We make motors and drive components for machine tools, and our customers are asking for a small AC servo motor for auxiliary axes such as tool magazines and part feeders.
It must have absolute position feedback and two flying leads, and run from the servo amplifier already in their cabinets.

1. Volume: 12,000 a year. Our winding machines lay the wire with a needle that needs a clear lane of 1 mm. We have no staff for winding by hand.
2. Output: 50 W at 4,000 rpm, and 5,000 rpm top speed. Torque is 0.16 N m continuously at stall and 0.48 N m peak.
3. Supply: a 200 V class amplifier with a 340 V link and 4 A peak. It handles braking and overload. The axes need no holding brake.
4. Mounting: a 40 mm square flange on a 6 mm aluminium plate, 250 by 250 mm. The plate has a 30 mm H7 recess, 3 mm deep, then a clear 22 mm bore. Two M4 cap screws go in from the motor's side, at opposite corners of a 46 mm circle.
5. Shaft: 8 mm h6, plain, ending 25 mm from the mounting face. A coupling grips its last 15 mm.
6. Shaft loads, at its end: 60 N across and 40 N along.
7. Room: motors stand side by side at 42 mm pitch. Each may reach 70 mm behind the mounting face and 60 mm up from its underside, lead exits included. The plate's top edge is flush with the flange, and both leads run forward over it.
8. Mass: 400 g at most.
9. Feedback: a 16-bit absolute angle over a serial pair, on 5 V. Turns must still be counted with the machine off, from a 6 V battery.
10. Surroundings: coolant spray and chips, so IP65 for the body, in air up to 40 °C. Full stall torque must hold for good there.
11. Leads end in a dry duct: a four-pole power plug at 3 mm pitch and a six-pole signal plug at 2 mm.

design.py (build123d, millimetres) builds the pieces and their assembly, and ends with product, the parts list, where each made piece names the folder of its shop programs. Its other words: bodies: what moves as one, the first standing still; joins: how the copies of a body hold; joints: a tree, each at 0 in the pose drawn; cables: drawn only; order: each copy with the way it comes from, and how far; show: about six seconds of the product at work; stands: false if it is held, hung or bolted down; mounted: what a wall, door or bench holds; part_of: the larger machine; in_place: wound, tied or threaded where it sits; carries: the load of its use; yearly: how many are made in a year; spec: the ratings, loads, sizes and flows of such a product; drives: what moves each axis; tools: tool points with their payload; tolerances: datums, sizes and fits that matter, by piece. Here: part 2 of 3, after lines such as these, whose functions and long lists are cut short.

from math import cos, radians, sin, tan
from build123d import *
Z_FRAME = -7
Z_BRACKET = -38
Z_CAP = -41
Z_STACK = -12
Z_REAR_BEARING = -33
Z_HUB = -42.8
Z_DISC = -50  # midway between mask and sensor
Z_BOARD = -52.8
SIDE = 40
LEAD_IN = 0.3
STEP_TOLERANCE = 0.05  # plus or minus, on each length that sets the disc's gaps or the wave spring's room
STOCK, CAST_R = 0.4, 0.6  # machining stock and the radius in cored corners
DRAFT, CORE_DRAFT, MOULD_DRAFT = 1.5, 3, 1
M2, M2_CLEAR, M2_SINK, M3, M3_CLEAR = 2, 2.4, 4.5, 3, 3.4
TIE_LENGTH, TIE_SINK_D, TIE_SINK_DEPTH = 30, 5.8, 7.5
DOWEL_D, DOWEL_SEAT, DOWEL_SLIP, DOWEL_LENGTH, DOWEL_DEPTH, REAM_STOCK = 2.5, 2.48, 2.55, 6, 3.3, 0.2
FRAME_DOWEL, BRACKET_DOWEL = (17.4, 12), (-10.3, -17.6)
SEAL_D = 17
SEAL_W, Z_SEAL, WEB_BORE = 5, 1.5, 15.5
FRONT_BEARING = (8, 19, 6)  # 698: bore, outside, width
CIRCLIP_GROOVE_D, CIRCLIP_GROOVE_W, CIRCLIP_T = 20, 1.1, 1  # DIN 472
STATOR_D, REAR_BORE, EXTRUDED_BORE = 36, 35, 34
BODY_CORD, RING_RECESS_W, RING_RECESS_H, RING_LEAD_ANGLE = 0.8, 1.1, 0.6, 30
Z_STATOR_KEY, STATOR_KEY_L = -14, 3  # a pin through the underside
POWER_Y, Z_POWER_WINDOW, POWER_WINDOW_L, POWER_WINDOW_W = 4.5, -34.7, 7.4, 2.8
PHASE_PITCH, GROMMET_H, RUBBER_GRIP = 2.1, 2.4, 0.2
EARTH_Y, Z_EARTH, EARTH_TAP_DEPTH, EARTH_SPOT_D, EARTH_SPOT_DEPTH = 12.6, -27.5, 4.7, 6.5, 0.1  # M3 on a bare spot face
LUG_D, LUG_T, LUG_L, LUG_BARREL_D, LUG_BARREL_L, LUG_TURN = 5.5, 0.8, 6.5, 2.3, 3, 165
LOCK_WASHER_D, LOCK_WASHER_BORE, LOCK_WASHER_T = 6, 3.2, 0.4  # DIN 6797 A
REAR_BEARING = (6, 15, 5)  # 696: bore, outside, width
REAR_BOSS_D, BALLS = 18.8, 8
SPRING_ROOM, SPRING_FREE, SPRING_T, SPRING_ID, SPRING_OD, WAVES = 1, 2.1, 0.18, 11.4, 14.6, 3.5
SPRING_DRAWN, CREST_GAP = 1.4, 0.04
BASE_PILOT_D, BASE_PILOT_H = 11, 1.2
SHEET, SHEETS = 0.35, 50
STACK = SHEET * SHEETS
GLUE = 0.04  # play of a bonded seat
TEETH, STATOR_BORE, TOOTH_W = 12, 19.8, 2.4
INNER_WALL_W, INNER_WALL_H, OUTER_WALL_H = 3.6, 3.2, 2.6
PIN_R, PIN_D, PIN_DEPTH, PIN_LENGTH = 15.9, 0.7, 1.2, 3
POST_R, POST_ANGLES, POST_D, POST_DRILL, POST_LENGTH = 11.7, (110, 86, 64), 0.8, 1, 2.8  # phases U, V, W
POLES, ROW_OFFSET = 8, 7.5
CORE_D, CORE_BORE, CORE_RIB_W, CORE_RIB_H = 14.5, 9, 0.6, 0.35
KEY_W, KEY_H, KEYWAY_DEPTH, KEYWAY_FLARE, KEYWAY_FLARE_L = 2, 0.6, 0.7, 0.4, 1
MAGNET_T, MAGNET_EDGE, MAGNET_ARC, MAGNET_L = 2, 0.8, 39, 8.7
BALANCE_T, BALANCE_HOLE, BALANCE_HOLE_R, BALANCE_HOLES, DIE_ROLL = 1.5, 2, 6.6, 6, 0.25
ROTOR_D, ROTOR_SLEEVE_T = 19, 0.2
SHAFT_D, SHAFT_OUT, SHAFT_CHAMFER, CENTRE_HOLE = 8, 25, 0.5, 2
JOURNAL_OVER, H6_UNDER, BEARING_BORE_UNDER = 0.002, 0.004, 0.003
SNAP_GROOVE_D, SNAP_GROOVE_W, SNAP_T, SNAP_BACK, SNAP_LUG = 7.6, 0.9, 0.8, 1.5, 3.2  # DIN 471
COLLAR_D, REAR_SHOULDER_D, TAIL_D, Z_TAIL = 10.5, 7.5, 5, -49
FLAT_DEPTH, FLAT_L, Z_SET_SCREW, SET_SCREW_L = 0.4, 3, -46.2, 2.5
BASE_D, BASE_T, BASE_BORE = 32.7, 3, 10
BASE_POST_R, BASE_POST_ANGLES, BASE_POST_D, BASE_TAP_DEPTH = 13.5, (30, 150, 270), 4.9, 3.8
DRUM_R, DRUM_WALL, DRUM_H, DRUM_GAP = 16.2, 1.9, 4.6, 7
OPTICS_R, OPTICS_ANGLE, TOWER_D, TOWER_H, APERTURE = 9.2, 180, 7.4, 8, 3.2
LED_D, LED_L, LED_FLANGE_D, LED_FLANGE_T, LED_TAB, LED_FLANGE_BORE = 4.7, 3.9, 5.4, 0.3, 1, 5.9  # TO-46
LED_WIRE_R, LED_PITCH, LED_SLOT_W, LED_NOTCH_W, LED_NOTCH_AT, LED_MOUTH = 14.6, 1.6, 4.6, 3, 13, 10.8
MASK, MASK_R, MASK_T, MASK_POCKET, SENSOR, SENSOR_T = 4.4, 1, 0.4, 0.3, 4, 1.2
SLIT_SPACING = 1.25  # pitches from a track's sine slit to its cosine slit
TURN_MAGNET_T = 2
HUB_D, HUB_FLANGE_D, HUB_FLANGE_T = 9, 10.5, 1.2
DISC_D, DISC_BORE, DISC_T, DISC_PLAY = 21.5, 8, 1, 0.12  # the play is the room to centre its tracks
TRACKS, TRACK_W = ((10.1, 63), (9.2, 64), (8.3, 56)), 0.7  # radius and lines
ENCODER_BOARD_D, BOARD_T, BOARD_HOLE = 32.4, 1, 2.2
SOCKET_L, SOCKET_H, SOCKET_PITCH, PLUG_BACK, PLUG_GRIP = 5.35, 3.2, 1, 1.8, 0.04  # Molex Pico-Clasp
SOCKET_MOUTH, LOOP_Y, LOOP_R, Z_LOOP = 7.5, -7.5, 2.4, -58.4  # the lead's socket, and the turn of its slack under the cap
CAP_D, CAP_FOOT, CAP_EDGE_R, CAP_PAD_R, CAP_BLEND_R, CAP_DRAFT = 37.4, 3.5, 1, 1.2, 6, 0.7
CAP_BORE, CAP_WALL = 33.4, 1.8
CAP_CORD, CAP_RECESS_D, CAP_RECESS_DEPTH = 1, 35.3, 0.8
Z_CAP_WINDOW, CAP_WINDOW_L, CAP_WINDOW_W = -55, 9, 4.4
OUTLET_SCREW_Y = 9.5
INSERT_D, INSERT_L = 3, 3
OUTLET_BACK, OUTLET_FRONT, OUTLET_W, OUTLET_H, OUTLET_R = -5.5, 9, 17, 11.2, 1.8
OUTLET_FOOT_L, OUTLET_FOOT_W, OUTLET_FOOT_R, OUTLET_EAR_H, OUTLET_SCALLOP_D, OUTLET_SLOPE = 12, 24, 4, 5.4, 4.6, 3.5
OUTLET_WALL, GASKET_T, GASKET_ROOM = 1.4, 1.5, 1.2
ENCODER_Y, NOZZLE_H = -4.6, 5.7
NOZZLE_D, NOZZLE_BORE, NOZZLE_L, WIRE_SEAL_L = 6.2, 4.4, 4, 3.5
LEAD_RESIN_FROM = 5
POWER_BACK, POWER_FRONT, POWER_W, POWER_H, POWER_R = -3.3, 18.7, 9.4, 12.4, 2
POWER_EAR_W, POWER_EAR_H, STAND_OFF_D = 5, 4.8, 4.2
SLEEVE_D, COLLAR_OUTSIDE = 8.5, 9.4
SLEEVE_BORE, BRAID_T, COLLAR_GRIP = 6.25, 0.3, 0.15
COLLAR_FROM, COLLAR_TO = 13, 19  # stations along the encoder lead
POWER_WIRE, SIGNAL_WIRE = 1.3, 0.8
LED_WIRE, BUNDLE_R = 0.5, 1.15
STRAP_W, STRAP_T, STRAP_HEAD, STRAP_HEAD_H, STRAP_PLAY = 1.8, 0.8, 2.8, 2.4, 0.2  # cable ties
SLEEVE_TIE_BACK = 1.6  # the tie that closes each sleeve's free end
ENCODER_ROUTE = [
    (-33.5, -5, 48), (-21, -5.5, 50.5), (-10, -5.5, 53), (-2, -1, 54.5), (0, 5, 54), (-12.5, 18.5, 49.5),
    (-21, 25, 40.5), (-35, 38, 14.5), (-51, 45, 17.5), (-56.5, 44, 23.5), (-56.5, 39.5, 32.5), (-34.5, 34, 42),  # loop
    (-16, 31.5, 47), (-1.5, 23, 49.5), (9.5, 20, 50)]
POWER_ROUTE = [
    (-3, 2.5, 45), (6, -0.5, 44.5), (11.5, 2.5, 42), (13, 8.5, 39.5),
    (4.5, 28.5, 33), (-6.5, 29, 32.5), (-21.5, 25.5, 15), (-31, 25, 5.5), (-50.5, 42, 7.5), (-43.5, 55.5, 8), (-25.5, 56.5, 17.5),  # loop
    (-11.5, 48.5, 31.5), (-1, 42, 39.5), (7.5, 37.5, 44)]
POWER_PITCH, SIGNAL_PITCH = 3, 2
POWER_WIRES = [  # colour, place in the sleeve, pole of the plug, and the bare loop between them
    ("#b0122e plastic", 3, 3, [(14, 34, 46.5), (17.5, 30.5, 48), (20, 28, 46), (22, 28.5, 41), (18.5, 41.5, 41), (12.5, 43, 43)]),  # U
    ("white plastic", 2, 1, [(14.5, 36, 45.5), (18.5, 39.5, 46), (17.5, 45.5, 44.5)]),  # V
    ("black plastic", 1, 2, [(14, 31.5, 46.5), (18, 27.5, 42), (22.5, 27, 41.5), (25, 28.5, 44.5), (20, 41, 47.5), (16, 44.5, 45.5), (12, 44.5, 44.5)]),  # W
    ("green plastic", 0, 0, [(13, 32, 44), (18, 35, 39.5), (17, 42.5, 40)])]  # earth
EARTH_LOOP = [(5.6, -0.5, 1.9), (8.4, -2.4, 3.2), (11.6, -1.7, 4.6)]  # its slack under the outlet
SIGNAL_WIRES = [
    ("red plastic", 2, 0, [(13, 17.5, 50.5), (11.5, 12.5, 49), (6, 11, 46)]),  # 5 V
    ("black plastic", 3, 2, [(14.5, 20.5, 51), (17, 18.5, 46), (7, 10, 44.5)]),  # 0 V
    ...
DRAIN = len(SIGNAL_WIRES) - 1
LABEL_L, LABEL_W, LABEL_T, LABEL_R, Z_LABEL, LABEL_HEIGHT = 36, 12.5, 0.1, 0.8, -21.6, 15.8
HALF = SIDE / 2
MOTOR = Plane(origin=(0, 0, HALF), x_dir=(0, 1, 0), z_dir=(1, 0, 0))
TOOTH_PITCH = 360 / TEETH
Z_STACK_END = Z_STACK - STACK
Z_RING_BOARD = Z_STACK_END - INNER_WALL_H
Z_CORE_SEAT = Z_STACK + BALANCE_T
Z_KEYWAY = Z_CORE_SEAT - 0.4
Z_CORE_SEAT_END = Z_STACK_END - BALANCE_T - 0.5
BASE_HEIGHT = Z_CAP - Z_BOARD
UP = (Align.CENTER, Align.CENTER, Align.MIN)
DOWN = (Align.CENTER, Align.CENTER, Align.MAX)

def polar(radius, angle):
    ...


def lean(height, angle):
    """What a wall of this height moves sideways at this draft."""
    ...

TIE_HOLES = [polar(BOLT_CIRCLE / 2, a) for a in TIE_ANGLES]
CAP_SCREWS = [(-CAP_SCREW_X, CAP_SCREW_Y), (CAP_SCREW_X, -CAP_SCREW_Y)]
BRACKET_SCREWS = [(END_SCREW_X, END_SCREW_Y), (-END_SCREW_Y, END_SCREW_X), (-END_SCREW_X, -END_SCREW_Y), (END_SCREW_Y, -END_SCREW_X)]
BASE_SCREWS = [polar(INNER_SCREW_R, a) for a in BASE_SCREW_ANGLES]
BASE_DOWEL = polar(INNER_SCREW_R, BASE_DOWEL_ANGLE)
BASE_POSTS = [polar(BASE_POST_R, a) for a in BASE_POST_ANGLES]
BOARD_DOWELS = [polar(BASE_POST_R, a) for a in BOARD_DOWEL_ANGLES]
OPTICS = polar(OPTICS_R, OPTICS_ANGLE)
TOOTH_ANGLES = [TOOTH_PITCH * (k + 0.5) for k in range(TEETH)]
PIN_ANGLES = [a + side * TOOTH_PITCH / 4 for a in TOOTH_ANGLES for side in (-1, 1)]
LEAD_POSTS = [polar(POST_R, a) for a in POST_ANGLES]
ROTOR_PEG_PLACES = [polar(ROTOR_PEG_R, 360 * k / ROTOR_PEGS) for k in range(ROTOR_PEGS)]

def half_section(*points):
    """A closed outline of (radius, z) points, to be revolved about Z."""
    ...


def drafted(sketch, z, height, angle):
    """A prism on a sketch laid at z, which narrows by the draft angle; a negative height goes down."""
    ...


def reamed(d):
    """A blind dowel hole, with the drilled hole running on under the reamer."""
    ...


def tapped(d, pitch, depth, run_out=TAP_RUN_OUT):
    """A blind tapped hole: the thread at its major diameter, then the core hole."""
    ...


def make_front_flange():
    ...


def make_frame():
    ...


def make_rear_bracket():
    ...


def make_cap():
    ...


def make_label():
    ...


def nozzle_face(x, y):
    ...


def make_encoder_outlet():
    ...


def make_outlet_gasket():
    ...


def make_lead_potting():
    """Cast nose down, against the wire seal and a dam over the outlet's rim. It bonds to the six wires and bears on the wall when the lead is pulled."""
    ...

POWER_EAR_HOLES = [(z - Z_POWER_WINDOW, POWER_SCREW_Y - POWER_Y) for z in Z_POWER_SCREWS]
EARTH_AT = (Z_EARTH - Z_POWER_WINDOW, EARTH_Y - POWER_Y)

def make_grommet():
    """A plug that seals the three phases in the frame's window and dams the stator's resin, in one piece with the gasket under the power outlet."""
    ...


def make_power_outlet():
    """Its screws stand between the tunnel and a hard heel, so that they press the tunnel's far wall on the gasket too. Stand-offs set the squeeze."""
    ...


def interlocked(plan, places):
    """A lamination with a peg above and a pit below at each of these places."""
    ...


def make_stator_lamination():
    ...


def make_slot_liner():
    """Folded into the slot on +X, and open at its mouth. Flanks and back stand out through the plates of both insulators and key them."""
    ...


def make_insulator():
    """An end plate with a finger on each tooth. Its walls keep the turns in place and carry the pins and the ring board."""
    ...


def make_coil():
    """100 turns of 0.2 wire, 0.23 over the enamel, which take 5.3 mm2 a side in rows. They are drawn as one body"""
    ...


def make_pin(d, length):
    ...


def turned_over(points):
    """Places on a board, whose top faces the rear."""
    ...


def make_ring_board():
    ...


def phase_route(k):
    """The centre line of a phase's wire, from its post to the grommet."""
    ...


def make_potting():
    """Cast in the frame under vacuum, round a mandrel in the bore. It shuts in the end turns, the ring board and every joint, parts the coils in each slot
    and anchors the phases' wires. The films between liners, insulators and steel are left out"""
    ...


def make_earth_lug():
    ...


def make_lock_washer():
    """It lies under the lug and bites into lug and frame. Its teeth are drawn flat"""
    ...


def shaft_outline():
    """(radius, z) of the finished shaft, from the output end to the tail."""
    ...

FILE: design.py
def make_shaft():
    centre_r, centre_depth = CENTRE_HOLE / 2, CENTRE_HOLE / 2 / tan(radians(30))
    with BuildPart() as shaft:
        revolve(half_section((0, SHAFT_OUT - centre_depth), (centre_r, SHAFT_OUT), *shaft_outline(), (centre_r, Z_TAIL), (0, Z_TAIL + centre_depth)), Axis.Z)
        with BuildSketch(Plane.XZ.offset(KEYWAY_DEPTH - CORE_BORE / 2)):
            with Locations((0, Z_KEYWAY)):
                SlotOverall(Z_CORE_SEAT - Z_CORE_SEAT_END + KEY_W, KEY_W, rotation=90, align=(Align.MAX, Align.CENTER))
            with Locations((0, Z_CORE_SEAT_END)):
                Polygon(*[(side * x, z) for side in (1, -1) for x, z in ((KEY_W / 2 + KEYWAY_FLARE, 0), (KEY_W / 2, KEYWAY_FLARE_L))[::side]], align=None)
        extrude(amount=-KEY_W, mode=Mode.SUBTRACT)
        with Locations((0, TAIL_D / 2 - FLAT_DEPTH, Z_SET_SCREW)):
            Box(TAIL_D, 1, FLAT_L, align=(Align.CENTER, Align.MIN, Align.CENTER), mode=Mode.SUBTRACT)
    return shaft.part


RIB_ANGLES = [ROW_OFFSET / 2 + 360 * (k + 0.5) / POLES for k in range(POLES)]


def rotor_lamination_plan():
    """The poles stand half the row offset from the key, so the same sheet turned over makes the second row."""
    with BuildSketch() as plan:
        Circle(CORE_D / 2)
        with PolarLocations(CORE_D / 2, POLES, RIB_ANGLES[0]):
            Rectangle(2 * CORE_RIB_H, CORE_RIB_W)
        Circle(CORE_BORE / 2, mode=Mode.SUBTRACT)
        with Locations((0, CORE_BORE / 2)):
            Rectangle(KEY_W - GLUE, 2 * KEY_H)
    return plan.sketch


def make_rotor_lamination():
    with BuildPart() as lamination:
        add(interlocked(rotor_lamination_plan(), ROTOR_PEG_PLACES))
    return lamination.part


def make_magnet():
    """A crowned arc on +X."""
    r, half = (CORE_D + GLUE) / 2, MAGNET_ARC / 2
    with BuildPart() as magnet:
        with BuildSketch():
            with BuildLine():
                inner = ThreePointArc(polar(r, -half), (r, 0), polar(r, half))
                crown = ThreePointArc(polar(r + MAGNET_EDGE, -half), (r + MAGNET_T, 0), polar(r + MAGNET_EDGE, half))
                Line(inner @ 0, crown @ 0)
                Line(inner @ 1, crown @ 1)
            make_face()
        extrude(amount=MAGNET_L / 2, both=True)
    return magnet.part


BALANCE_D = CORE_D + GLUE + 2 * MAGNET_T


def make_balance_ring():
    """Its holes take the pegs of the last sheet, and the balancing putty. The edge that the die rolls over leads the sleeve on."""
    with BuildPart() as ring:
        with BuildSketch():
            Circle(BALANCE_D / 2)
            Circle(CORE_BORE / 2, mode=Mode.SUBTRACT)
            with PolarLocations(BALANCE_HOLE_R, BALANCE_HOLES):
                Circle(BALANCE_HOLE / 2, mode=Mode.SUBTRACT)
        extrude(amount=BALANCE_T)
        chamfer(ring.faces().sort_by(Axis.Z)[0].outer_wire().edges(), DIE_ROLL)
    return ring.part


def make_ring(outside, bore, width):
    with BuildPart() as ring:
        Cylinder(outside / 2, width, align=UP)
        Hole(bore / 2)
    return ring.part


def make_rotor_sleeve():
    with BuildPart() as sleeve:
        Cylinder(ROTOR_D / 2, STACK + 2 * BALANCE_T, align=UP)
        Hole(ROTOR_D / 2 - ROTOR_SLEEVE_T)
    return sleeve.part


# Bearings, springs and seals

def ball_track(bore, outside):
    """The radius that the balls run on, and their own."""
    return (bore + outside) / 4, 0.14 * (outside - bore)


def make_inner_ring(bore, outside, width):
    """The balls are drawn on the inner ring, without their cage"""
    track_r, ball_r = ball_track(bore, outside)
    with BuildPart() as ring:
        Cylinder(track_r - 0.75 * ball_r, width, align=UP)
        Hole((bore - BEARING_BORE_UNDER) / 2)
        with Locations((0, 0, width / 2)), PolarLocations(track_r, BALLS):
            Sphere(ball_r)
    return ring.part


def make_outer_ring(bore, outside, width):
    """With its raceway and both shields."""
    track_r, ball_r = ball_track(bore, outside)
    with BuildPart() as ring:
        Cylinder(outside / 2, width, align=UP)
        chamfer(ring.edges().filter_by(GeomType.CIRCLE), 0.3)
        Hole(track_r - 0.75 * ball_r + 0.2)
        with Locations((0, 0, width / 2)):
            Cylinder(track_r + 0.7 * ball_r, width - 1, mode=Mode.SUBTRACT)
            Torus(track_r, ball_r + 0.02, mode=Mode.SUBTRACT)
        with Locations((0, 0, 0), (0, 0, width)):
            Cylinder(track_r + 0.7 * ball_r, 0.4, mode=Mode.SUBTRACT)
    return ring.part


def make_circlip():
    with BuildPart() as clip:
        with BuildSketch():
            Circle(CIRCLIP_GROOVE_D / 2)
            with Locations((0, 0.4)):
                Circle(CIRCLIP_GROOVE_D / 2 - 1.8, mode=Mode.SUBTRACT)
            with Locations([polar(8.1, a) for a in (66, 114)]):
                Circle(1.7)
                Circle(0.75, mode=Mode.SUBTRACT)
            Polygon((0, 0), polar(SIDE, 76), polar(SIDE, 104), align=None, mode=Mode.SUBTRACT)
        extrude(amount=CIRCLIP_T)
    return clip.part


def make_shaft_circlip():
    bore_r = SNAP_GROOVE_D / 2
    with BuildPart() as clip:
        with BuildSketch():
            with Locations((0, -0.3)):
                Circle(bore_r + SNAP_BACK - 0.3)
            with Locations([polar(bore_r + SNAP_LUG - 1.5, a) for a in (72, 108)]):
                Circle(1.5)
                Circle(0.6, mode=Mode.SUBTRACT)
            Circle(bore_r, mode=Mode.SUBTRACT)
            Rectangle(0.8, SIDE, align=(Align.CENTER, Align.MIN), mode=Mode.SUBTRACT)
        extrude(amount=SNAP_T)
    return clip.part


def make_wave_spring():
    """Two turns of flat wire, crest to crest, about their middle. It is drawn a little into both seats, short of its free height."""
    climb = (SPRING_DRAWN + CREST_GAP) / 4
    rise = (SPRING_DRAWN - SPRING_T) / 2 - climb

    def height(angle):
        phase = WAVES * angle
        return rise * sin(radians(phase)) + climb * sin(radians(max(-90, min(90, phase)))) - SPRING_T / 2

    with BuildLine() as rims:
        for d in (SPRING_ID, SPRING_OD):
            Spline([(*polar(d / 2, a), height(a)) for a in range(-360, 361, 10)])
    with BuildPart() as spring:
        extrude(Face.make_surface_from_curves(*rims.edges()), SPRING_T, dir=(0, 0, 1))
    return spring.part


def make_shaft_seal():
    """The open side, with the garter spring on the lip, faces the driven machine."""
    out, lip, w = (SEAL_D + RUBBER_GRIP) / 2, SHAFT_D / 2 - 0.1, SEAL_W
    with BuildPart() as seal:
        revolve(half_section(
            (lip + 0.5, 0), (out - 0.4, 0), (out, 0.4), (out, w), (out - 1.2, w), (out - 1.3, 1.2), (lip + 1.4, 1.2), (lip + 1.3, w - 1.2),
            (lip + 1.7, w - 0.5), (lip + 0.8, w - 0.5), (lip, w - 1.5), (lip + 0.6, w - 3)), Axis.Z)
        with Locations((0, 0, w - 1.6)):
            Torus(lip + 1.7, 0.55)
    return seal.part


def make_o_ring(bore, cord):
    with BuildPart() as ring:
        Torus((bore + cord) / 2, cord / 2)
    return ring.part


# Encoder

def led_core():
    """The pin that cores out the LED's tower."""
    with BuildPart() as pin:
        with Locations((*OPTICS, STOCK)):
            Cone(LED_D / 2 - 2 * STOCK, LED_D / 2 - STOCK, BASE_T + LED_L, align=DOWN)
    return pin.part


def base_casting():
    """The encoder base as it leaves the die, which parts at the back of the plate."""
    plate, post, tower = BASE_T + STOCK, BASE_HEIGHT + STOCK - BASE_T, TOWER_H + MASK_POCKET + STOCK - BASE_T
    with BuildSketch() as wire_slot:
        with PolarLocations(OPTICS_R - 1, 1, OPTICS_ANGLE):
            SlotOverall(BASE_D / 2, LED_SLOT_W, align=(Align.MIN, Align.CENTER))
    with BuildSketch() as drum:
        Circle(DRUM_R)
        Circle(DRUM_R - DRUM_WALL, mode=Mode.SUBTRACT)
        for angle in (90, OPTICS_ANGLE):  # gaps for the set screw's key and the LED's wires
            with PolarLocations(DRUM_R, 1, angle):
                Rectangle(4 * DRUM_WALL, DRUM_GAP, mode=Mode.SUBTRACT)
    with BuildPart() as casting:
        for wall in drum.faces():
            add(drafted(wall, -BASE_T, -DRUM_H, CORE_DRAFT + 1))
        with Locations((0, 0, -BASE_T)):
            Cone(BASE_D / 2, BASE_D / 2 - lean(plate, CORE_DRAFT), plate, align=UP)
        with Locations([(*p, -BASE_T) for p in BASE_POSTS + BOARD_DOWELS]):
            Cone(BASE_POST_D / 2 - lean(post, 2), BASE_POST_D / 2, post, align=DOWN)
        with Locations((*OPTICS, -BASE_T)):
            Cone(TOWER_D / 2 - lean(tower, CORE_DRAFT), TOWER_D / 2, tower, align=DOWN)
        with Locations((0, 0, -BASE_T)):
            Cone(BASE_BORE / 2 - 2 * STOCK, BASE_BORE / 2 - STOCK, plate, align=UP, mode=Mode.SUBTRACT)
        add([drafted(wire_slot.sketch, STOCK, -plate, 2 * CORE_DRAFT), led_core()], mode=Mode.SUBTRACT)
    return casting.part


def make_encoder_base():
    with BuildPart() as base:
        add(base_casting())
        Box(SIDE, SIDE, BASE_HEIGHT, align=DOWN, mode=Mode.INTERSECT)
        with Locations((*OPTICS, -TOWER_H - MASK_POCKET)):
            Cylinder(TOWER_D / 2, 1, align=DOWN, mode=Mode.SUBTRACT)
        with BuildSketch(Plane.XY.offset(-TOWER_H)):
            with Locations(OPTICS):
                RectangleRounded(MASK + GLUE, MASK + GLUE, MASK_R)
        extrude(amount=-MASK_POCKET, mode=Mode.SUBTRACT)
        CounterBoreHole(BASE_BORE / 2, BASE_PILOT_D / 2, BASE_PILOT_H + LEAD_IN)
        Cone(BASE_PILOT_D / 2, BASE_PILOT_D / 2 + LEAD_IN, LEAD_IN, align=DOWN, mode=Mode.SUBTRACT)
        with Locations(OPTICS):
            Cylinder(LED_FLANGE_BORE / 2, BASE_T, align=DOWN, mode=Mode.SUBTRACT)
            Cylinder(LED_D / 2, BASE_T + LED_L + LEAD_IN, align=DOWN, mode=Mode.SUBTRACT)
            Hole(APERTURE / 2)
        with Locations(BASE_SCREWS):
            Hole(M2_CLEAR / 2)
        with Locations(BASE_DOWEL):
            Hole(DOWEL_SLIP / 2)
        with Locations([Location((*p, -BASE_HEIGHT), (180, 0, 0)) for p in BASE_POSTS]):
            add(tapped(M2, 0.4, BASE_TAP_DEPTH), mode=Mode.SUBTRACT)
        with Locations([Location((*p, -BASE_HEIGHT), (180, 0, 0)) for p in BOARD_DOWELS]):
            add(reamed(DOWEL_SEAT), mode=Mode.SUBTRACT)
    return base.part


def hub_outline():
    """(radius, z) of the hub's outside, from the shaft's shoulder to the spigot of the disc."""
    seat, c, spigot_r = Z_DISC - Z_HUB, LEAD_IN, (DISC_BORE - DISC_PLAY) / 2
    return [
        (HUB_D / 2 - c, 0), (HUB_D / 2, -c), (HUB_D / 2, seat + HUB_FLANGE_T), (HUB_FLANGE_D / 2, seat + HUB_FLANGE_T), (HUB_FLANGE_D / 2, seat),
        (spigot_r, seat), (spigot_r, seat - DISC_T), (spigot_r - c, seat - DISC_T - c)]


def make_encoder_hub():
    outside = hub_outline()
    with BuildPart() as hub:
        revolve(half_section((TAIL_D / 2, -0.15), (TAIL_D / 2 + 0.15, 0), *outside, (TAIL_D / 2, outside[-1][1])), Axis.Z)
        with BuildSketch(Plane.XZ):
            with Locations((0, Z_SET_SCREW - Z_HUB)):
                Circle(M2 / 2)
        extrude(amount=-HUB_D, mode=Mode.SUBTRACT)
    return hub.part


def make_code_disc():
    """Three tracks, whose phases against each other give the absolute angle. The windows in the chrome are drawn as recesses"""
    with BuildPart() as disc:
        add(make_ring(DISC_D, DISC_BORE, DISC_T))
        with BuildSketch():
            for radius, lines in TRACKS:
                with PolarLocations(radius, lines):
                    Rectangle(TRACK_W, lean(radius, 180 / lines))
        extrude(amount=0.1, mode=Mode.SUBTRACT)
    return disc.part


def make_mask():
    """Two slits over each track, at that track's own pitch: half a pitch wide, and a whole and a quarter apart, for its sine and its cosine."""
    with BuildPart() as mask:
        with BuildSketch():
            RectangleRounded(MASK, MASK, MASK_R)
        extrude(amount=MASK_T)
        with BuildSketch():
            for radius, lines in TRACKS:
                apart = SLIT_SPACING * 360 / lines
                with Locations((-OPTICS_R, 0)), PolarLocations(radius, 2, -apart / 2, 2 * apart):
                    Rectangle(TRACK_W, lean(radius, 180 / lines))
        extrude(amount=0.1, mode=Mode.SUBTRACT)
    return mask.part


def make_led():
    """The origin is the face of its flange that stops on the base. The tab on +X lies in the wires' slot."""
    with BuildPart() as led:
        Cylinder((LED_D - GLUE) / 2, LED_L, align=DOWN)
        with Locations((0, 0, 1.2 - LED_L)):
            Sphere(1.8)
        with BuildSketch():
            Circle(LED_FLANGE_D / 2)
            Rectangle(LED_FLANGE_D / 2 + LED_TAB, LED_TAB, align=(Align.MIN, Align.CENTER))
        extrude(amount=LED_FLANGE_T)
    return led.part


def make_turn_magnet():
    """Magnetised across its diameter: two switches on the board count the turns by it while the light is off."""
    with BuildPart() as magnet:
        Cylinder((TAIL_D - GLUE) / 2, TURN_MAGNET_T, align=DOWN)
        chamfer(magnet.edges().filter_by(GeomType.CIRCLE), 0.2)
    return magnet.part


def make_sensor():
    with BuildPart() as sensor:
        Box(SENSOR, SENSOR, SENSOR_T, align=UP)
    return sensor.part


def make_encoder_board():
    with BuildPart() as board:
        with BuildSketch():
            Circle(ENCODER_BOARD_D / 2)
            with Locations(turned_over(BASE_POSTS)):
                Circle(BOARD_HOLE / 2, mode=Mode.SUBTRACT)
            with Locations(turned_over(BOARD_DOWELS)):
                Circle(DOWEL_SLIP / 2, mode=Mode.SUBTRACT)
            with Locations((LED_NOTCH_AT, 0)):
                SlotOverall(3 * LED_NOTCH_W, LED_NOTCH_W, align=(Align.MIN, Align.CENTER), mode=Mode.SUBTRACT)
        extrude(amount=BOARD_T)
    return board.part


def socket_width(poles):
    return (poles + 2) * SOCKET_PITCH


def board_plug_nose(poles, tight=0):
    """What enters the socket: the contacts' block and its key."""
    with BuildPart() as nose:
        with Locations((0, 0, SOCKET_H / 2)):
            Box(socket_width(poles) - 1.6 + tight, 3, SOCKET_H - 1 + tight, align=(Align.CENTER, Align.MAX, Align.CENTER))
        with Locations((0, 0, SOCKET_H / 2 - 0.5)):
            Box(socket_width(poles) - 0.9, 3, 0.5, align=(Align.CENTER, Align.MAX, Align.CENTER))
    return nose.part


def make_board_socket(poles):
    with BuildPart() as socket:
        Box(socket_width(poles), SOCKET_L, SOCKET_H, align=(Align.CENTER, Align.MAX, Align.MIN))
        add(board_plug_nose(poles), mode=Mode.SUBTRACT)
    return socket.part


def make_board_plug(poles):
    with BuildPart() as plug:
        add(board_plug_nose(poles, PLUG_GRIP))
        with Locations((0, 0, SOCKET_H / 2)):
            Box(socket_width(poles) - 0.9, PLUG_BACK, SOCKET_H - 0.3, align=(Align.CENTER, Align.MIN, Align.CENTER))
    return plug.part


# Leads

def bundle(wires, radius=BUNDLE_R):
    """Where each wire lies in its sleeve: sideways and upward from the centre."""
    return [polar(radius, 180 + 360 * (k + 0.5) / wires) for k in range(wires)]


def drawn_tight(wires, wire_d):
    """The radius at which the wires of a bundle touch each other."""
    return wire_d / 2 / sin(radians(180 / wires))


def make_cable_tie(grips):
    """Drawn tight round what has this diameter."""
    with BuildPart() as tie:
        Cylinder(grips / 2 + STRAP_T, STRAP_W)
        with Locations((0, grips / 2, 0)):
            Box(STRAP_HEAD, STRAP_HEAD_H, STRAP_HEAD, align=(Align.CENTER, Align.MIN, Align.CENTER))
        Hole(grips / 2 - 0.05)
    return tie.part


def make_wire_seal(wires, wire_d):
    with BuildPart() as seal:
        Cylinder(NOZZLE_BORE / 2 + 0.15, WIRE_SEAL_L, align=DOWN)
        with Locations(bundle(wires)):
            Hole(wire_d / 2)
    return seal.part


def lead_route(start, points):
    """The centre line of a lead: straight over the nozzle, then through the points."""
    with BuildLine() as route:
        over = Line(start, start + Vector(NOZZLE_L, 0, 0))
        Spline(over @ 1, *points, tangents=(over % 1, Vector(points[-1]) - Vector(points[-2])))
    return route.wire()


ENCODER_NOZZLE = Vector(Z_CAP_WINDOW + OUTLET_FRONT, ENCODER_Y, SIDE + NOZZLE_H)
POWER_NOZZLE = Vector(Z_POWER_WINDOW + POWER_FRONT, POWER_Y, SIDE + NOZZLE_H)


def stations(route, step=3):
    """Planes square to a lead, which follow it without twisting."""
    count, across, planes = round(route.length / step), Vector(0, 1, 0), []
    for k in range(count + 1):
        way = route % (k / count)
        across = (across - way * across.dot(way)).normalized()
        planes.append(Plane(route @ (k / count), across, way))
    return planes


def make_sleeve(planes, outside=SLEEVE_D, bore=SLEEVE_BORE):
    with BuildPart() as sleeve:
        with BuildSketch(*planes):
            Circle(outside / 2)
            Circle(bore / 2, mode=Mode.SUBTRACT)
        loft()
    return sleeve.part


ENCODER_LEAD = stations(lead_route(ENCODER_NOZZLE, ENCODER_ROUTE))
POWER_LEAD = stations(lead_route(POWER_NOZZLE, POWER_ROUTE), 3.2)


def make_shield():
    """The braid in the encoder lead's sleeving, trimmed back at both ends."""
    return make_sleeve(ENCODER_LEAD[3:-1], SLEEVE_BORE, SLEEVE_BORE - 2 * BRAID_T)


def make_shrink_collar():
    return make_sleeve(ENCODER_LEAD[COLLAR_FROM:COLLAR_TO], COLLAR_OUTSIDE, SLEEVE_D - COLLAR_GRIP)


def plug_poles(columns, pitch):
    return [(pitch * (k - (columns - 1) / 2), pitch * (row - 0.5)) for row in range(2) for k in range(columns)]


def make_lead_plug(columns, pitch):
    """A two-row crimp housing with a latch. The wires enter at z = 0; one tower is chamfered as its key. The contacts are left out"""
    width, height, back, tower = pitch * columns + 1, 2 * pitch + 1, 2.6 * pitch, 2.2 * pitch
    with BuildPart() as plug:
        Box(width, height, back, align=UP)
        with BuildSketch(Plane.XY.offset(back)) as towers:
            with Locations(plug_poles(columns, pitch)):
                Rectangle(0.8 * pitch, 0.8 * pitch)
            chamfer(towers.vertices().sort_by_distance((-width, -height))[0], 0.25 * pitch)
        extrude(amount=tower)
        with Locations([(*p, back + tower) for p in plug_poles(columns, pitch)]):
            Cylinder(0.16 * pitch, tower, align=DOWN, mode=Mode.SUBTRACT)
        with Locations(plug_poles(columns, pitch)):
            Box(0.65 * pitch, 0.65 * pitch, pitch / 2, align=UP, mode=Mode.SUBTRACT)
        with BuildSketch(Plane.XZ):
            Polygon(*[(width / 2 + x * pitch, z * pitch) for x, z in (
                (0, 1.7), (0.3, 1.7), (0.4, 0.4), (0.65, 0.4), (0.55, 4), (0.1, 3.7), (0.1, 3.5), (0.3, 3.5), (0.3, 2.2), (0, 2.2))], align=None)
        extrude(amount=pitch / 2, both=True)
    return plug.part


# Screws and inserts

def make_cap_screw(d, length, head_d, key):
    """ISO 4762."""
    with BuildPart() as screw:
        revolve(half_section((0, d), (head_d / 2 - d / 12, d), (head_d / 2, 0.9 * d), (head_d / 2, 0), (d / 2, 0), (d / 2, 0.12 * d - length), (0.38 * d, -length), (0, -length)), Axis.Z)
        with BuildSketch(Plane.XY.offset(d)):
            RegularPolygon(key / 2, 6, major_radius=False)
        extrude(amount=-0.55 * d, mode=Mode.SUBTRACT)
    return screw.part


def make_pan_screw(length, d=M2):
    """ISO 7045."""
    r, head_r, head_h = d / 2, {M2: 2, M3: 2.8}[d], 0.8 * d
    with BuildPart() as screw:
        revolve(half_section(
            (0, head_h), (0.6 * head_r, head_h), (0.9 * head_r, 0.75 * head_h), (head_r, 0.44 * head_h), (head_r, 0),
            (r, 0), (r, 0.12 * d - length), (0.38 * d, -length), (0, -length)), Axis.Z)
        with BuildSketch(Plane.XY.offset(head_h)):
            Rectangle(d, d / 4)
            Rectangle(d / 4, d)
        extrude(amount=-0.6 * head_h, mode=Mode.SUBTRACT)
    return screw.part


def make_sunk_screw(length):
    """ISO 7046 M2, with its origin where the countersink meets the face."""
    with BuildPart() as screw:
        revolve(half_section((0, -0.05), (1.9, -0.05), (1.9, -0.35), (1, -1.25), (1, 0.24 - length), (0.76, -length), (0, -length)), Axis.Z)
        with BuildSketch():
            Rectangle(1.8, 0.5)
            Rectangle(0.5, 1.8)
        extrude(amount=-0.9, mode=Mode.SUBTRACT)
    return screw.part


def make_set_screw(length):
    """ISO 4026 M2."""
    with BuildPart() as screw:
        revolve(half_section((0, 0), (1, 0), (1, 0.24 - length), (0.76, -length), (0, -length)), Axis.Z)
        with BuildSketch():
            RegularPolygon(0.45, 6, major_radius=False)
        extrude(amount=-0.39 * length, mode=Mode.SUBTRACT)
    return screw.part


def make_insert():
    with BuildPart() as insert:
        Cylinder(INSERT_D / 2, INSERT_L, align=DOWN)
        Hole(M2 / 2)
    return insert.part


# Places

def on_axis(z, at=(0, 0), turn=0):
    return Location(MOTOR) * Pos(*at, z) * Rot(0, 0, turn)


def from_rear(z, at=(0, 0)):
    """Turned over, with its +Z toward the cap."""
    return on_axis(z, at) * Rot(0, 180, 0)


ENCODER_OUTLET = Pos(Z_CAP_WINDOW, 0, SIDE)
POWER_OUTLET = Pos(Z_POWER_WINDOW, POWER_Y, SIDE)
STRAP_BACK = OUTLET_WALL + STRAP_PLAY + STRAP_HEAD / 2
POWER_TIE = POWER_OUTLET * Location(nozzle_face(POWER_FRONT - STRAP_BACK, 0))
SLEEVE_TIES = [Location(lead[-1].offset(-SLEEVE_TIE_BACK)) for lead in (ENCODER_LEAD, POWER_LEAD)]
BOARD_SOCKET = from_rear(Z_BOARD - BOARD_T, (0, SOCKET_MOUTH)) * Rot(0, 0, 180)
LED_SOCKET = from_rear(Z_BOARD - BOARD_T, polar(LED_MOUTH, OPTICS_ANGLE)) * Rot(0, 0, -90)
EARTH_LUG = POWER_OUTLET * Pos(*EARTH_AT, LOCK_WASHER_T - EARTH_SPOT_DEPTH) * Rot(0, 0, LUG_TURN)
SIGNAL_PLUG = Location(Plane(origin=(-0.5, 14.5, SIDE + SIGNAL_PITCH + 0.5), x_dir=(0, 1, 0), z_dir=(-1, 0, 0)))
POWER_PLUG = Location(Plane(origin=(7, 46.7, 42.5), x_dir=(1, 0, -2), z_dir=(-2, 1, -1)))
ROW = SHEETS // 2
MAGNET_PLACES = [
    on_axis(Z_STACK - STACK * along, turn=side * ROW_OFFSET / 2 + 360 * k / POLES) for along, side in ((0.25, 1), (0.75, -1)) for k in range(POLES)]

if __name__ == "__main__":
    stator_lamination, rotor_lamination, insulator = make_stator_lamination(), make_rotor_lamination(), make_insulator()
    slot_liner, coil, magnet, balance_ring = make_slot_liner(), make_coil(), make_magnet(), make_balance_ring()
    terminal_pin, lead_post, dowel = make_pin(PIN_D, PIN_LENGTH), make_pin(POST_D, POST_LENGTH), make_pin(DOWEL_D, DOWEL_LENGTH)
    tie_screw, cap_screw, sunk_screw = make_cap_screw(M3, TIE_LENGTH, 5.5, 2.5), make_cap_screw(M2, 10, 3.8, 1.5), make_sunk_screw(6)
    outlet_screw, base_screw, board_screw = make_pan_screw(8), make_pan_screw(6), make_pan_screw(4)
    insert, sleeve_tie = make_insert(), make_cable_tie(SLEEVE_D)
    assembly = Compound(children=[
        on_axis(Z_FRAME) * make_frame(),  # Frame-1
        on_axis(0) * make_front_flange(),  # Front flange-1
        on_axis(Z_BRACKET) * make_rear_bracket(),  # Rear bracket-1
        on_axis(Z_CAP) * make_cap(),  # Cap-1
        Pos(Z_LABEL, -HALF, LABEL_HEIGHT) * Rot(90, 0, 0) * make_label(),  # Label-1
        *[from_rear(Z_BRACKET + TIE_SINK_DEPTH, p) * tie_screw for p in TIE_HOLES],  # Tie screw

        *[from_rear(Z_CAP, p) * sunk_screw for p in BRACKET_SCREWS],  # Bracket screw
        *[from_rear(Z_CAP - CAP_FOOT, p) * cap_screw for p in CAP_SCREWS],  # Cap screw
        on_axis(Z_FRAME - DOWEL_LENGTH / 2, FRAME_DOWEL) * dowel,  # Dowel-1
        on_axis(Z_CAP - DOWEL_LENGTH / 2, BASE_DOWEL) * dowel,  # Dowel-2
        on_axis(Z_CAP, BRACKET_DOWEL) * dowel,  # Dowel-3
        from_rear(Z_BOARD + DOWEL_DEPTH, BOARD_DOWELS[0]) * dowel,  # Dowel-4
        from_rear(Z_BOARD + DOWEL_DEPTH, BOARD_DOWELS[1]) * dowel,  # Dowel-5
        Pos(Z_STATOR_KEY, 0, 0) * make_pin(DOWEL_D, STATOR_KEY_L),  # Stator key-1
        on_axis(Z_FRAME - RING_RECESS_W / 2) * make_o_ring(STATOR_D, BODY_CORD),  # Front O-ring-1
        on_axis(Z_BRACKET + RING_RECESS_W / 2) * make_o_ring(REAR_BORE, BODY_CORD),  # Rear O-ring-1
        on_axis(Z_CAP - CAP_RECESS_DEPTH / 2) * make_o_ring(33.5, CAP_CORD),  # Cap O-ring-1
        on_axis(Z_SEAL) * make_shaft_seal(),  # Shaft seal-1
        on_axis(-FRONT_BEARING[2]) * make_outer_ring(*FRONT_BEARING),  # Front bearing outer ring-1
        on_axis(-FRONT_BEARING[2]) * make_inner_ring(*FRONT_BEARING),  # Front bearing inner ring-1
        on_axis(-FRONT_BEARING[2] - CIRCLIP_T) * make_circlip(),  # Circlip-1
        on_axis(0) * make_shaft_circlip(),  # Shaft circlip-1
        on_axis(Z_REAR_BEARING - REAR_BEARING[2]) * make_outer_ring(*REAR_BEARING),  # Rear bearing outer ring-1
        on_axis(Z_REAR_BEARING - REAR_BEARING[2]) * make_inner_ring(*REAR_BEARING),  # Rear bearing inner ring-1
        on_axis(Z_BRACKET - SPRING_ROOM / 2) * make_wave_spring(),  # Wave spring-1
        *[on_axis(Z_STACK - SHEET * (k + 1)) * stator_lamination for k in range(SHEETS)],  # Stator lamination
        *[on_axis(Z_STACK - STACK / 2, turn=k * TOOTH_PITCH) * slot_liner for k in range(TEETH)],  # Slot liner
        on_axis(Z_STACK) * insulator,  # Insulator-1
        from_rear(Z_STACK_END) * insulator,  # Insulator-2
        *[on_axis(Z_STACK - STACK / 2, turn=a) * coil for a in TOOTH_ANGLES],  # Coil
        *[from_rear(Z_STACK_END - OUTER_WALL_H + PIN_DEPTH, polar(PIN_R, a)) * terminal_pin for a in PIN_ANGLES],  # Terminal pin
        from_rear(Z_RING_BOARD) * make_ring_board(),  # Ring board-1
        *[from_rear(Z_RING_BOARD, p) * lead_post for p in LEAD_POSTS],  # Lead post
        on_axis(0) * make_potting(),  # Potting-1
        EARTH_LUG * make_earth_lug(),  # Earth lug-1
        EARTH_LUG * Pos(0, 0, -LOCK_WASHER_T) * make_lock_washer(),  # Lock washer-1
        EARTH_LUG * Pos(0, 0, LUG_T) * make_pan_screw(5, M3),  # Earth screw-1
        on_axis(0) * make_shaft(),  # Shaft-1
        *[on_axis(Z_STACK - SHEET * (k + 1)) * rotor_lamination for k in range(ROW)],  # Rotor lamination
        *[from_rear(Z_STACK - SHEET * k) * rotor_lamination for k in range(ROW, SHEETS)],  # Rotor lamination
        *[place * magnet for place in MAGNET_PLACES],  # Magnet
        on_axis(Z_STACK) * balance_ring,  # Balance ring-1
        on_axis(Z_STACK_END - BALANCE_T) * balance_ring,  # Balance ring-2
        on_axis(Z_STACK_END - BALANCE_T) * make_rotor_sleeve(),  # Rotor sleeve-1
        on_axis(Z_CAP) * make_encoder_base(),  # Encoder base-1
        *[from_rear(Z_CAP - BASE_T, p) * base_screw for p in BASE_SCREWS],  # Base screw
        on_axis(Z_CAP - BASE_T, OPTICS, OPTICS_ANGLE) * make_led(),  # Encoder LED-1
        on_axis(Z_CAP - TOWER_H - MASK_T, OPTICS, OPTICS_ANGLE) * make_mask(),  # Mask-1
        on_axis(Z_HUB) * make_encoder_hub(),  # Encoder hub-1
        on_axis(Z_SET_SCREW, (0, TAIL_D / 2 - FLAT_DEPTH + SET_SCREW_L)) * Rot(-90, 0, 0) * make_set_screw(SET_SCREW_L),  # Set screw-1
        on_axis(Z_DISC - DISC_T) * make_code_disc(),  # Code disc-1
        on_axis(Z_TAIL) * make_turn_magnet(),  # Turn magnet-1
        from_rear(Z_BOARD) * make_encoder_board(),  # Encoder board-1
        on_axis(Z_BOARD, OPTICS, OPTICS_ANGLE) * make_sensor(),  # Photo sensor-1
        *[from_rear(Z_BOARD - BOARD_T, p) * board_screw for p in BASE_POSTS],  # Board screw
        BOARD_SOCKET * make_board_socket(6),  # Board socket-1
        BOARD_SOCKET * make_board_plug(6),  # Board plug-1
        LED_SOCKET * make_board_socket(2),  # LED socket-1
        LED_SOCKET * make_board_plug(2),  # LED plug-1
        *[ENCODER_OUTLET * Pos(0, y) * insert for y in (-OUTLET_SCREW_Y, OUTLET_SCREW_Y)],  # Insert
        ENCODER_OUTLET * make_outlet_gasket(),  # Outlet gasket-1
        ENCODER_OUTLET * make_encoder_outlet(),  # Encoder outlet-1
        *[ENCODER_OUTLET * Pos(0, y, OUTLET_EAR_H) * outlet_screw for y in (-OUTLET_SCREW_Y, OUTLET_SCREW_Y)],  # Encoder outlet screw
        POWER_OUTLET * make_grommet(),  # Grommet-1
        POWER_OUTLET * make_power_outlet(),  # Power outlet-1
        *[POWER_OUTLET * Pos(*p, POWER_EAR_H) * outlet_screw for p in POWER_EAR_HOLES],  # Power outlet screw
        ENCODER_OUTLET * Location(nozzle_face(OUTLET_FRONT + NOZZLE_L, ENCODER_Y)) * make_wire_seal(6, SIGNAL_WIRE),  # Encoder wire seal-1
        POWER_OUTLET * Location(nozzle_face(POWER_FRONT + NOZZLE_L, 0)) * make_wire_seal(4, POWER_WIRE),  # Power wire seal-1
        ENCODER_OUTLET * make_lead_potting(),  # Lead potting-1
        POWER_TIE * make_cable_tie(2 * drawn_tight(4, POWER_WIRE) + POWER_WIRE),  # Power cable tie-1
        *[place * sleeve_tie for place in SLEEVE_TIES],  # Sleeve tie
        Location() * make_sleeve(ENCODER_LEAD),  # Encoder sleeve-1
        Location() * make_sleeve(POWER_LEAD),  # Power sleeve-1
        Location() * make_shield(),  # Shield-1
        Location() * make_shrink_collar(),  # Shrink collar-1
        SIGNAL_PLUG * make_lead_plug(3, SIGNAL_PITCH),  # Encoder plug-1
        POWER_PLUG * make_lead_plug(2, POWER_PITCH),  # Power plug-1
    ])


# Wires

def leg(point, way):
    return ["stator", list(point), list(Vector(way).normalized())]


def inside(x, y, z, way):
    """A point of a wire and its direction, given about the motor's axis."""
    return leg(MOTOR.from_local_coords((x, y, z)), MOTOR.from_local_coords(way) - MOTOR.origin)


def through_sleeve(planes, side, up):
    """A wire that keeps its place in the bundle from the wire seal to the sleeve's free end."""
    return [leg(plane.from_local_coords((side, up, 0)), plane.z_dir) for plane in planes]


def to_plug(legs, loop, plug, pole, pitch, step=2):
    """Carries a wire on from its sleeve, round its loop and into its pole."""
    entry, way = (plug * Pos(*pole)).position, Plane(plug).z_dir
    curve = Edge.make_spline([Vector(p) for p in (legs[-1][1], *loop, entry)], [Vector(legs[-1][2]), way], scale=False)
    count = round(curve.length / step)
    return [*legs, *[leg(curve @ (k / count), curve % (k / count)) for k in range(1, count + 1)], leg(entry + way * pitch / 2, way)]


def from_post(k):
    """A phase, through the resin and the grommet and over in an arch."""
    route, across = phase_route(k), (k - 1) * PHASE_PITCH
    cast_in = [inside(*route @ (n / 4), route % (n / 4)) for n in range(5)]
    arch = [((0, across, GASKET_T), (0, 0, 1)), ((NOZZLE_H, across, GASKET_T + NOZZLE_H), (1, 0, 0))]
    return [*cast_in, *[leg(POWER_OUTLET.position + Vector(p), way) for p, way in arch]]


def from_lug():
    """The earth wire. Its loop is slacker than the phases' arch, so it is the last to be pulled tight."""
    barrel = [(EARTH_LUG * Pos(0, y, LUG_BARREL_D / 2 + 0.05)).position for y in (LUG_L - LUG_BARREL_L / 2 + 0.1, LUG_L)]
    points = [barrel[1], *[POWER_OUTLET.position + Vector(p) for p in EARTH_LOOP], POWER_TIE.position]
    return [*[leg(p, Plane(EARTH_LUG).y_dir) for p in barrel], *[leg(p, after - before) for before, p, after in zip(points, points[1:], points[2:])]]


def power_wire(k, start):
    finish, seat, pole, loop = POWER_WIRES[k]
    tied = through_sleeve([Plane(POWER_TIE)], *bundle(4, drawn_tight(4, POWER_WIRE))[seat])
    legs = [*start, *tied, *through_sleeve(POWER_LEAD, *bundle(4)[seat])]
    return {"d": POWER_WIRE, "finish": finish, "through": to_plug(legs, loop, POWER_PLUG, plug_poles(2, POWER_PITCH)[pole], POWER_PITCH)}


def signal_wire(k):
    """Folded once between board and cap: the 46 mm from plug to window let the cap come 25 mm clear of the board while the plug is worked."""
    finish, seat, pole, loop = SIGNAL_WIRES[k]
    down, up = (0, -1, 0), (0, 1, 0)
    fold = [
        (SOCKET_MOUTH - PLUG_BACK, Z_BOARD - BOARD_T - SOCKET_H / 2, down), (SOCKET_MOUTH / 4, Z_LOOP + LOOP_R, down), (LOOP_Y, Z_LOOP + LOOP_R, down),
        (LOOP_Y - LOOP_R, Z_LOOP, (0, 0, -1)), (LOOP_Y, Z_LOOP - LOOP_R, up), (SOCKET_MOUTH, Z_LOOP - LOOP_R, up),
        (CAP_BORE / 2, Z_CAP_WINDOW - 1, up), (HALF + GASKET_T, Z_CAP_WINDOW - 1, up)]
    stowed = [inside((2.5 - k) * SOCKET_PITCH, y, z, way) for y, z, way in fold]
    cast_in = through_sleeve([Plane(ENCODER_OUTLET * Location(nozzle_face(LEAD_RESIN_FROM, ENCODER_Y)))], *bundle(6)[seat])
    sleeved = through_sleeve(ENCODER_LEAD, *bundle(6)[seat])
    if k == DRAIN:  # bare where it lies against the braid, and drawn in its colour throughout
        sleeved[3:-2] = through_sleeve(ENCODER_LEAD[4:-3], *bundle(6, (SLEEVE_BORE - SIGNAL_WIRE) / 2 - BRAID_T)[seat])
    legs = [*stowed, *cast_in, *sleeved]
    return {"d": SIGNAL_WIRE, "finish": finish, "through": to_plug(legs, loop, SIGNAL_PLUG, plug_poles(3, SIGNAL_PITCH)[pole], SIGNAL_PITCH)}


def led_wire(side, finish):
    """From the LED's header, round the disc's edge and through the board's notch to its plug."""
    back, plug = Z_CAP - BASE_T + LED_FLANGE_T, Z_BOARD - BOARD_T - SOCKET_H / 2
    turned = lambda *v: tuple(Vector(*v).rotate(Axis.Z, OPTICS_ANGLE))
    path = [
        (OPTICS_R, LED_PITCH, back, (0, 0, 1)), ((OPTICS_R + LED_WIRE_R) / 2, LED_PITCH, back + 2, (1, 0, 0)), (LED_WIRE_R, LED_PITCH, back, (0, 0, -1)),
        (LED_WIRE_R, SOCKET_PITCH, Z_BOARD - BOARD_T / 2, (0, 0, -1)), (LED_MOUTH + PLUG_BACK, SOCKET_PITCH, plug, (-1, 0, 0))]
    return {"d": LED_WIRE, "finish": finish, "through": [inside(*turned(r, side * apart / 2, z), turned(*way)) for r, apart, z, way in path]}


def copies(piece, first, last=None):
    return [f"{piece}-{n}" for n in (range(first, last + 1) if last else range(1, first + 1))]


def chain(names, how):
    return [[a, b, how] for a, b in zip(names, names[1:])]


def bought(name, finish, material, **more):
    return {"bought": name, "finish": finish, "material": material, **more}


def made(piece, material, finish, **more):
    return {piece: {"folder": piece.lower().replace(" ", "_"), "material": material, "finish": finish, **more}}


STATOR_SHEETS, ROTOR_SHEETS = copies("Stator lamination", SHEETS), copies("Rotor lamination", SHEETS)
ROTOR_ROWS = [ROTOR_SHEETS[:ROW], ROTOR_SHEETS[ROW:]]
SCREENED_SLEEVING = "screened cable sleeving 8.5, soft PVC for 105 C over a tinned copper braid"
TOP_RPM = 5000
FRONT, REAR, TOP = [1, 0, 0], [-1, 0, 0], [0, 0, 1]


def put(names, way, travel):
    return {"put": names if isinstance(names, list) else [names], "from": way, "travel": travel}


def steps(*faces):
    """A point on each of the faces between which the lengths are held closely. Each face takes half of the band."""
    return [{"at": [round(v, 2) for v in at], "place": STEP_TOLERANCE / 2} for at in faces]


def fit(d, z, nominal, lower, upper):
    """A round face, drawn at d, that is held to these deviations from its nominal size."""
    return {"at": [d / 2, 0, z], "size": [round(nominal + limit - d, 3) for limit in (lower, upper)]}


def stacked(name, sheets):
    """A core. The die's blanking station presses each sheet into the one before, so it reaches the line as one part."""
    return {"group": name, "steps": [{"put": sheets[:1]}, *[put(sheet, REAR, 10) for sheet in sheets[1:]]]}


product = {
    "name": "AC servo motor, 50 W, 40 mm flange",
    "yearly": 12000,
    "pieces": {
        **made("Frame", "aluminium 6063-T6", "black paint"),
        **made("Front flange", "aluminium A380", "aluminium"),
        **made("Rear bracket", "aluminium A380", "black paint"),
        **made("Cap", "PBT-GF30", "#a81a2c plastic"),
        **made("Label", "PET", "#dcc83c plastic"),
        **made("Stator lamination", "electrical steel M270-35A", "steel"),
        **made("Insulator", "PBT-GF30 V0", "ivory plastic"),
        **made("Ring board", "FR4", "green plastic"),
        **made("Shaft", "steel C45", "steel"),
        **made("Rotor lamination", "electrical steel M270-35A", "steel"),
        **made("Balance ring", "brass C260", "brass"),
        **made("Rotor sleeve", "stainless steel 304", "stainless steel"),
        **made("Encoder base", "aluminium A380", "aluminium"),
        **made("Encoder hub", "aluminium 6061-T6", "aluminium"),
        **made("Encoder board", "FR4", "green plastic"),
        **made("Outlet gasket", "rubber NBR", "black rubber"),
        **made("Grommet", "rubber NBR", "black rubber"),  # 50 Shore A, so that its gasket yields before the power outlet bends
        **made("Encoder outlet", "PBT-GF30 V0", "#232826 plastic"),
        **made("Power outlet", "PBT-GF30 V0", "#232826 plastic"),
        # Every screw but the earth screw, which has a toothed washer, is set with medium threadlocker; it is not drawn
        "Tie screw": {"bought": f"ISO4762 M3x{TIE_LENGTH}"},
        "Cap screw": {"bought": "ISO4762 M2x10", "finish": "zinc steel"},
        "Bracket screw": bought("ISO 7046 M2x6 countersunk screw", "zinc steel", "steel", threads=[{"male": True, "d": M2, "pitch": 0.4, "from": [0, 0, -1], "to": [0, 0, -6]}]),
        "Base screw": {"bought": "ISO7045 M2x6"},
        "Board screw": {"bought": "ISO7045 M2x4"},
        "Earth screw": {"bought": "ISO7045 M3x5"},
        "Encoder outlet screw": {"bought": "ISO7045 M2x8", "finish": "zinc steel"},
        "Power outlet screw": {"bought": "ISO7045 M2x8"},
        "Set screw": {"bought": f"ISO4026 M2x{SET_SCREW_L}"},
        "Insert": {"bought": "INSERT M2x3"},
        "Dowel": {"bought": f"ISO2338 {DOWEL_D}x{DOWEL_LENGTH}"},
        "Stator key": {"bought": f"ISO2338 {DOWEL_D}x{STATOR_KEY_L}"},
        "Front O-ring": {"bought": "ORING 36x0.8"},
        "Rear O-ring": {"bought": "ORING 35x0.8"},
        "Cap O-ring": {"bought": "ORING 33.5x1"},
        "Front bearing outer ring": bought("deep-groove ball bearing 698-ZZ, 8 x 19 x 6", "steel", "bearing steel 100Cr6", grams=4.3),
        "Front bearing inner ring": bought("deep-groove ball bearing 698-ZZ, 8 x 19 x 6", "steel", "bearing steel 100Cr6", grams=2.9),
        "Rear bearing outer ring": bought("deep-groove ball bearing 696-ZZ, 6 x 15 x 5", "steel", "bearing steel 100Cr6", grams=2.3),
        "Rear bearing inner ring": bought("deep-groove ball bearing 696-ZZ, 6 x 15 x 5", "steel", "bearing steel 100Cr6", grams=1.6),
        "Shaft seal": bought("radial shaft lip seal 8 x 17 x 5 with garter spring", "black rubber", "rubber NBR", grams=1.5),
        "Circlip": bought("DIN 472 internal circlip 19 x 1", "blackened steel", "spring steel", flexible=True),
        "Shaft circlip": bought("DIN 471 external circlip 8 x 0.8", "blackened steel", "spring steel", flexible=True),
        "Wave spring": bought(f"crest-to-crest wave spring for a 15 mm bearing, two turns, {SPRING_FREE} mm free, 20 N at 1.2 mm", "blackened steel", "spring steel", flexible=True),
        # Only the wire is bought: a needle winder lays it on the teeth, through the lane in the middle of each slot
        "Coil": bought("stator winding of enamelled copper wire 0.2, class F, 100 turns", "copper", "copper", grams=1.4),
        # Only the resin is bought. Over every bare live joint it stands 0.9 thick or more, which bears over 10 kV against the flash test's 1.5
        "Potting": bought("potting resin, filled epoxy, class F, V0, 18 kV/mm", "dark grey plastic", "epoxy", grams=9),
        "Lead potting": bought("potting resin, epoxy, cold-curing", "dark grey plastic", "epoxy", grams=0.4),
        # Bought on the roll, and cut and folded by the machine that inserts it
        "Slot liner": bought("slot insulation, aramid paper 0.18, class H", "ivory plastic", "aramid paper", grams=0.06),
        "Terminal pin": bought("tinned terminal pin 0.7 x 3 with a knurled shank", "tin", "brass C260"),
        "Lead post": bought("tinned solder post 0.8 x 2.8", "tin", "brass C260"),
        "Earth lug": bought("crimp ring terminal M3 for 0.34 mm2", "tin", "copper"),
        "Lock washer": bought("DIN 6797 A 3.2 toothed lock washer", "zinc steel", "spring steel"),
        "Magnet": bought("rotor arc magnet NdFeB N45SH, crowned, nickel plated", "nickel", "NdFeB", grams=0.58),
        "Turn magnet": bought("disc magnet 5 x 2, NdFeB N35SH, magnetised across its diameter", "nickel", "NdFeB", grams=0.29),
        "Encoder LED": bought("red LED 660 nm 50 mA with collimating lens, TO-46, can insulated from both leads, wired, for 110 C", "nickel", "steel", grams=0.3),
        "Mask": bought("optical slit mask, chrome on glass", "dark grey plastic", "glass"),
        "Code disc": bought("encoder code disc 21.5 x 8, chrome on glass, three tracks", "chrome", "glass"),
        "Photo sensor": bought("photodiode array sensor 3.3 V, three sine and cosine channels, DFN-8, for 110 C", "dark blue plastic", "epoxy", grams=0.05),
        "Board socket": bought("Molex Pico-Clasp socket 202396-0607, 6 poles, 1 A, keyed, for 105 C", "ivory plastic", "PA6", grams=0.15),
        "Board plug": bought("Molex Pico-Clasp crimp plug 501330-0600, 6 poles, 1 A, keyed, for 105 C", "white plastic", "PA6", grams=0.1),
        "LED socket": bought("Molex Pico-Clasp socket 202396-0207, 2 poles, 1 A, keyed, for 105 C", "ivory plastic", "PA6", grams=0.08),
        "LED plug": bought("Molex Pico-Clasp crimp plug 501330-0200, 2 poles, 1 A, keyed, for 105 C", "white plastic", "PA6", grams=0.05),
        "Encoder wire seal": bought("multi-hole wire seal grommet 6 x 0.8", "black rubber", "rubber NBR"),
        "Power wire seal": bought("multi-hole wire seal grommet 4 x 1.3", "black rubber", "rubber NBR"),
        "Sleeve tie": bought("cable tie 1.8 x 71, black nylon, round a sleeve", "#232826 plastic", "PA6"),
        "Power cable tie": bought("cable tie 1.8 x 71, heat-stabilised nylon, round four wires", "ivory plastic", "PA6"),
        "Shield": bought(SCREENED_SLEEVING, "tin", "copper", grams=5, flexible=True),
        "Encoder sleeve": bought(SCREENED_SLEEVING, "#232826 plastic", "PVC", flexible=True),
        "Power sleeve": bought("cable sleeving 8.5 x 1.1, soft PVC for 105 C", "#232826 plastic", "PVC", flexible=True),
        "Shrink collar": bought("heat-shrink sleeving 12.7", "#2c312e plastic", "LDPE", flexible=True),  # cross-linked polyolefin
        "Encoder plug": bought("crimp plug, 6 poles at 2 mm, 50 V 2 A, keyed and latching", "black plastic", "PA6", grams=1),
        "Power plug": bought("crimp plug, 4 poles at 3 mm, 250 V 5 A, keyed and latching", "black plastic", "PA6", grams=1.6),
    },
    "bodies": {
        "stator": ["Frame-1"],
        "rotor": [
            "Shaft-1", *ROTOR_SHEETS, *copies("Magnet", 2 * POLES), *copies("Balance ring", 2), "Rotor sleeve-1", "Shaft circlip-1",
            "Front bearing inner ring-1", "Rear bearing inner ring-1", "Encoder hub-1", "Set screw-1", "Code disc-1", "Turn magnet-1"],
    },
    "joins": [
        *chain(STATOR_SHEETS, "press"),  # peg in pit
        *[[sheet, "Frame-1", "glue"] for sheet in STATOR_SHEETS],
        ["Insulator-1", STATOR_SHEETS[0], "glue"],
        ["Insulator-2", STATOR_SHEETS[-1], "glue"],
        *[[coil, "Insulator-2", "tie"] for coil in copies("Coil", TEETH)],  # wound round tooth, liners and both insulators
        *[[pin, "Insulator-2", "press"] for pin in copies("Terminal pin", 2 * TEETH)],  # by a knurl, which is not drawn
        *[[pin, f"Coil-{k // 2 + 1}", "solder"] for k, pin in enumerate(copies("Terminal pin", 2 * TEETH))],
        *[[pin, "Ring board-1", "solder"] for pin in copies("Terminal pin", 2 * TEETH) + copies("Lead post", 3)],
        ["Potting-1", "Frame-1", "glue"],  # it bonds to all that it is cast round
        *[pair for row in ROTOR_ROWS for pair in chain(row, "press")],  # peg in pit
        *[[piece, "Shaft-1", "glue"] for piece in ROTOR_SHEETS + copies("Balance ring", 2)],
        *[[magnet, ROTOR_SHEETS[k // POLES * ROW + ROW // 2], "glue"] for k, magnet in enumerate(copies("Magnet", 2 * POLES))],
        *[["Rotor sleeve-1", ring, "glue"] for ring in copies("Balance ring", 2)],
        ["Front bearing inner ring-1", "Shaft-1", "press"],
        ["Rear bearing inner ring-1", "Shaft-1", "press"],
        ["Front bearing outer ring-1", "Front flange-1", "glue"],  # retaining compound holds it on its shoulder against 3 kN, and the circlip is its safeguard
        ["Shaft circlip-1", "Shaft-1", "snap"],
        ["Circlip-1", "Front flange-1", "snap"],
        ["Shaft seal-1", "Front flange-1", "press"],
        ["Dowel-1", "Front flange-1", "press"],
        *[[dowel, "Rear bracket-1", "press"] for dowel in copies("Dowel", 2, 3)],
        *[[dowel, "Encoder base-1", "press"] for dowel in copies("Dowel", 4, 5)],
        ["Stator key-1", "Frame-1", "press"],
        ["Code disc-1", "Encoder hub-1", "glue"],
        ["Turn magnet-1", "Encoder hub-1", "glue"],
        ["Encoder LED-1", "Encoder base-1", "glue"],
        ["Mask-1", "Encoder base-1", "glue"],
        ["Photo sensor-1", "Encoder board-1", "solder"],
        *[[f"{name} socket-1", "Encoder board-1", "solder"] for name in ("Board", "LED")],
        *[[f"{name} plug-1", f"{name} socket-1", "press"] for name in ("Board", "LED")],  # a friction lock that comes apart by hand
        *[[insert, "Cap-1", "press"] for insert in copies("Insert", 2)],  # knurled and melted in
        ["Lead potting-1", "Encoder outlet-1", "glue"],
        ["Encoder wire seal-1", "Encoder outlet-1", "press"],
        ["Power wire seal-1", "Power outlet-1", "press"],
        ["Encoder sleeve-1", "Encoder outlet-1", "glue"],
        ["Power sleeve-1", "Power outlet-1", "glue"],
        ["Shrink collar-1", "Encoder sleeve-1", "clamp"],  # shrunk on with hot air
        ["Sleeve tie-1", "Encoder sleeve-1", "tie"],
        ["Sleeve tie-2", "Power sleeve-1", "tie"],
        ["Grommet-1", "Frame-1", "press"],
        ["Label-1", "Frame-1", "glue"],  # self-adhesive; its ends stick to flange and bracket too
    ],
    "joints": [{"name": "shaft", "type": "hinge", "on": "stator", "moves": "rotor", "at": [0, 0, HALF], "axis": [1, 0, 0]}],
    # 0.19 N m/A. The rated torque is the stall torque; at 4,000 rpm the motor gives 0.12 N m for good, which is its 50 W
    "drives": [{"joint": "shaft", "by": ["Coil-1", "Magnet-1"], "rated": 0.16, "peak": 0.48, "speed": TOP_RPM * 360 / 60, "brake": False}],
    "tools": [{"on": "Shaft-1", "at": [SHAFT_OUT, 0, HALF], "payload_kg": 6}],
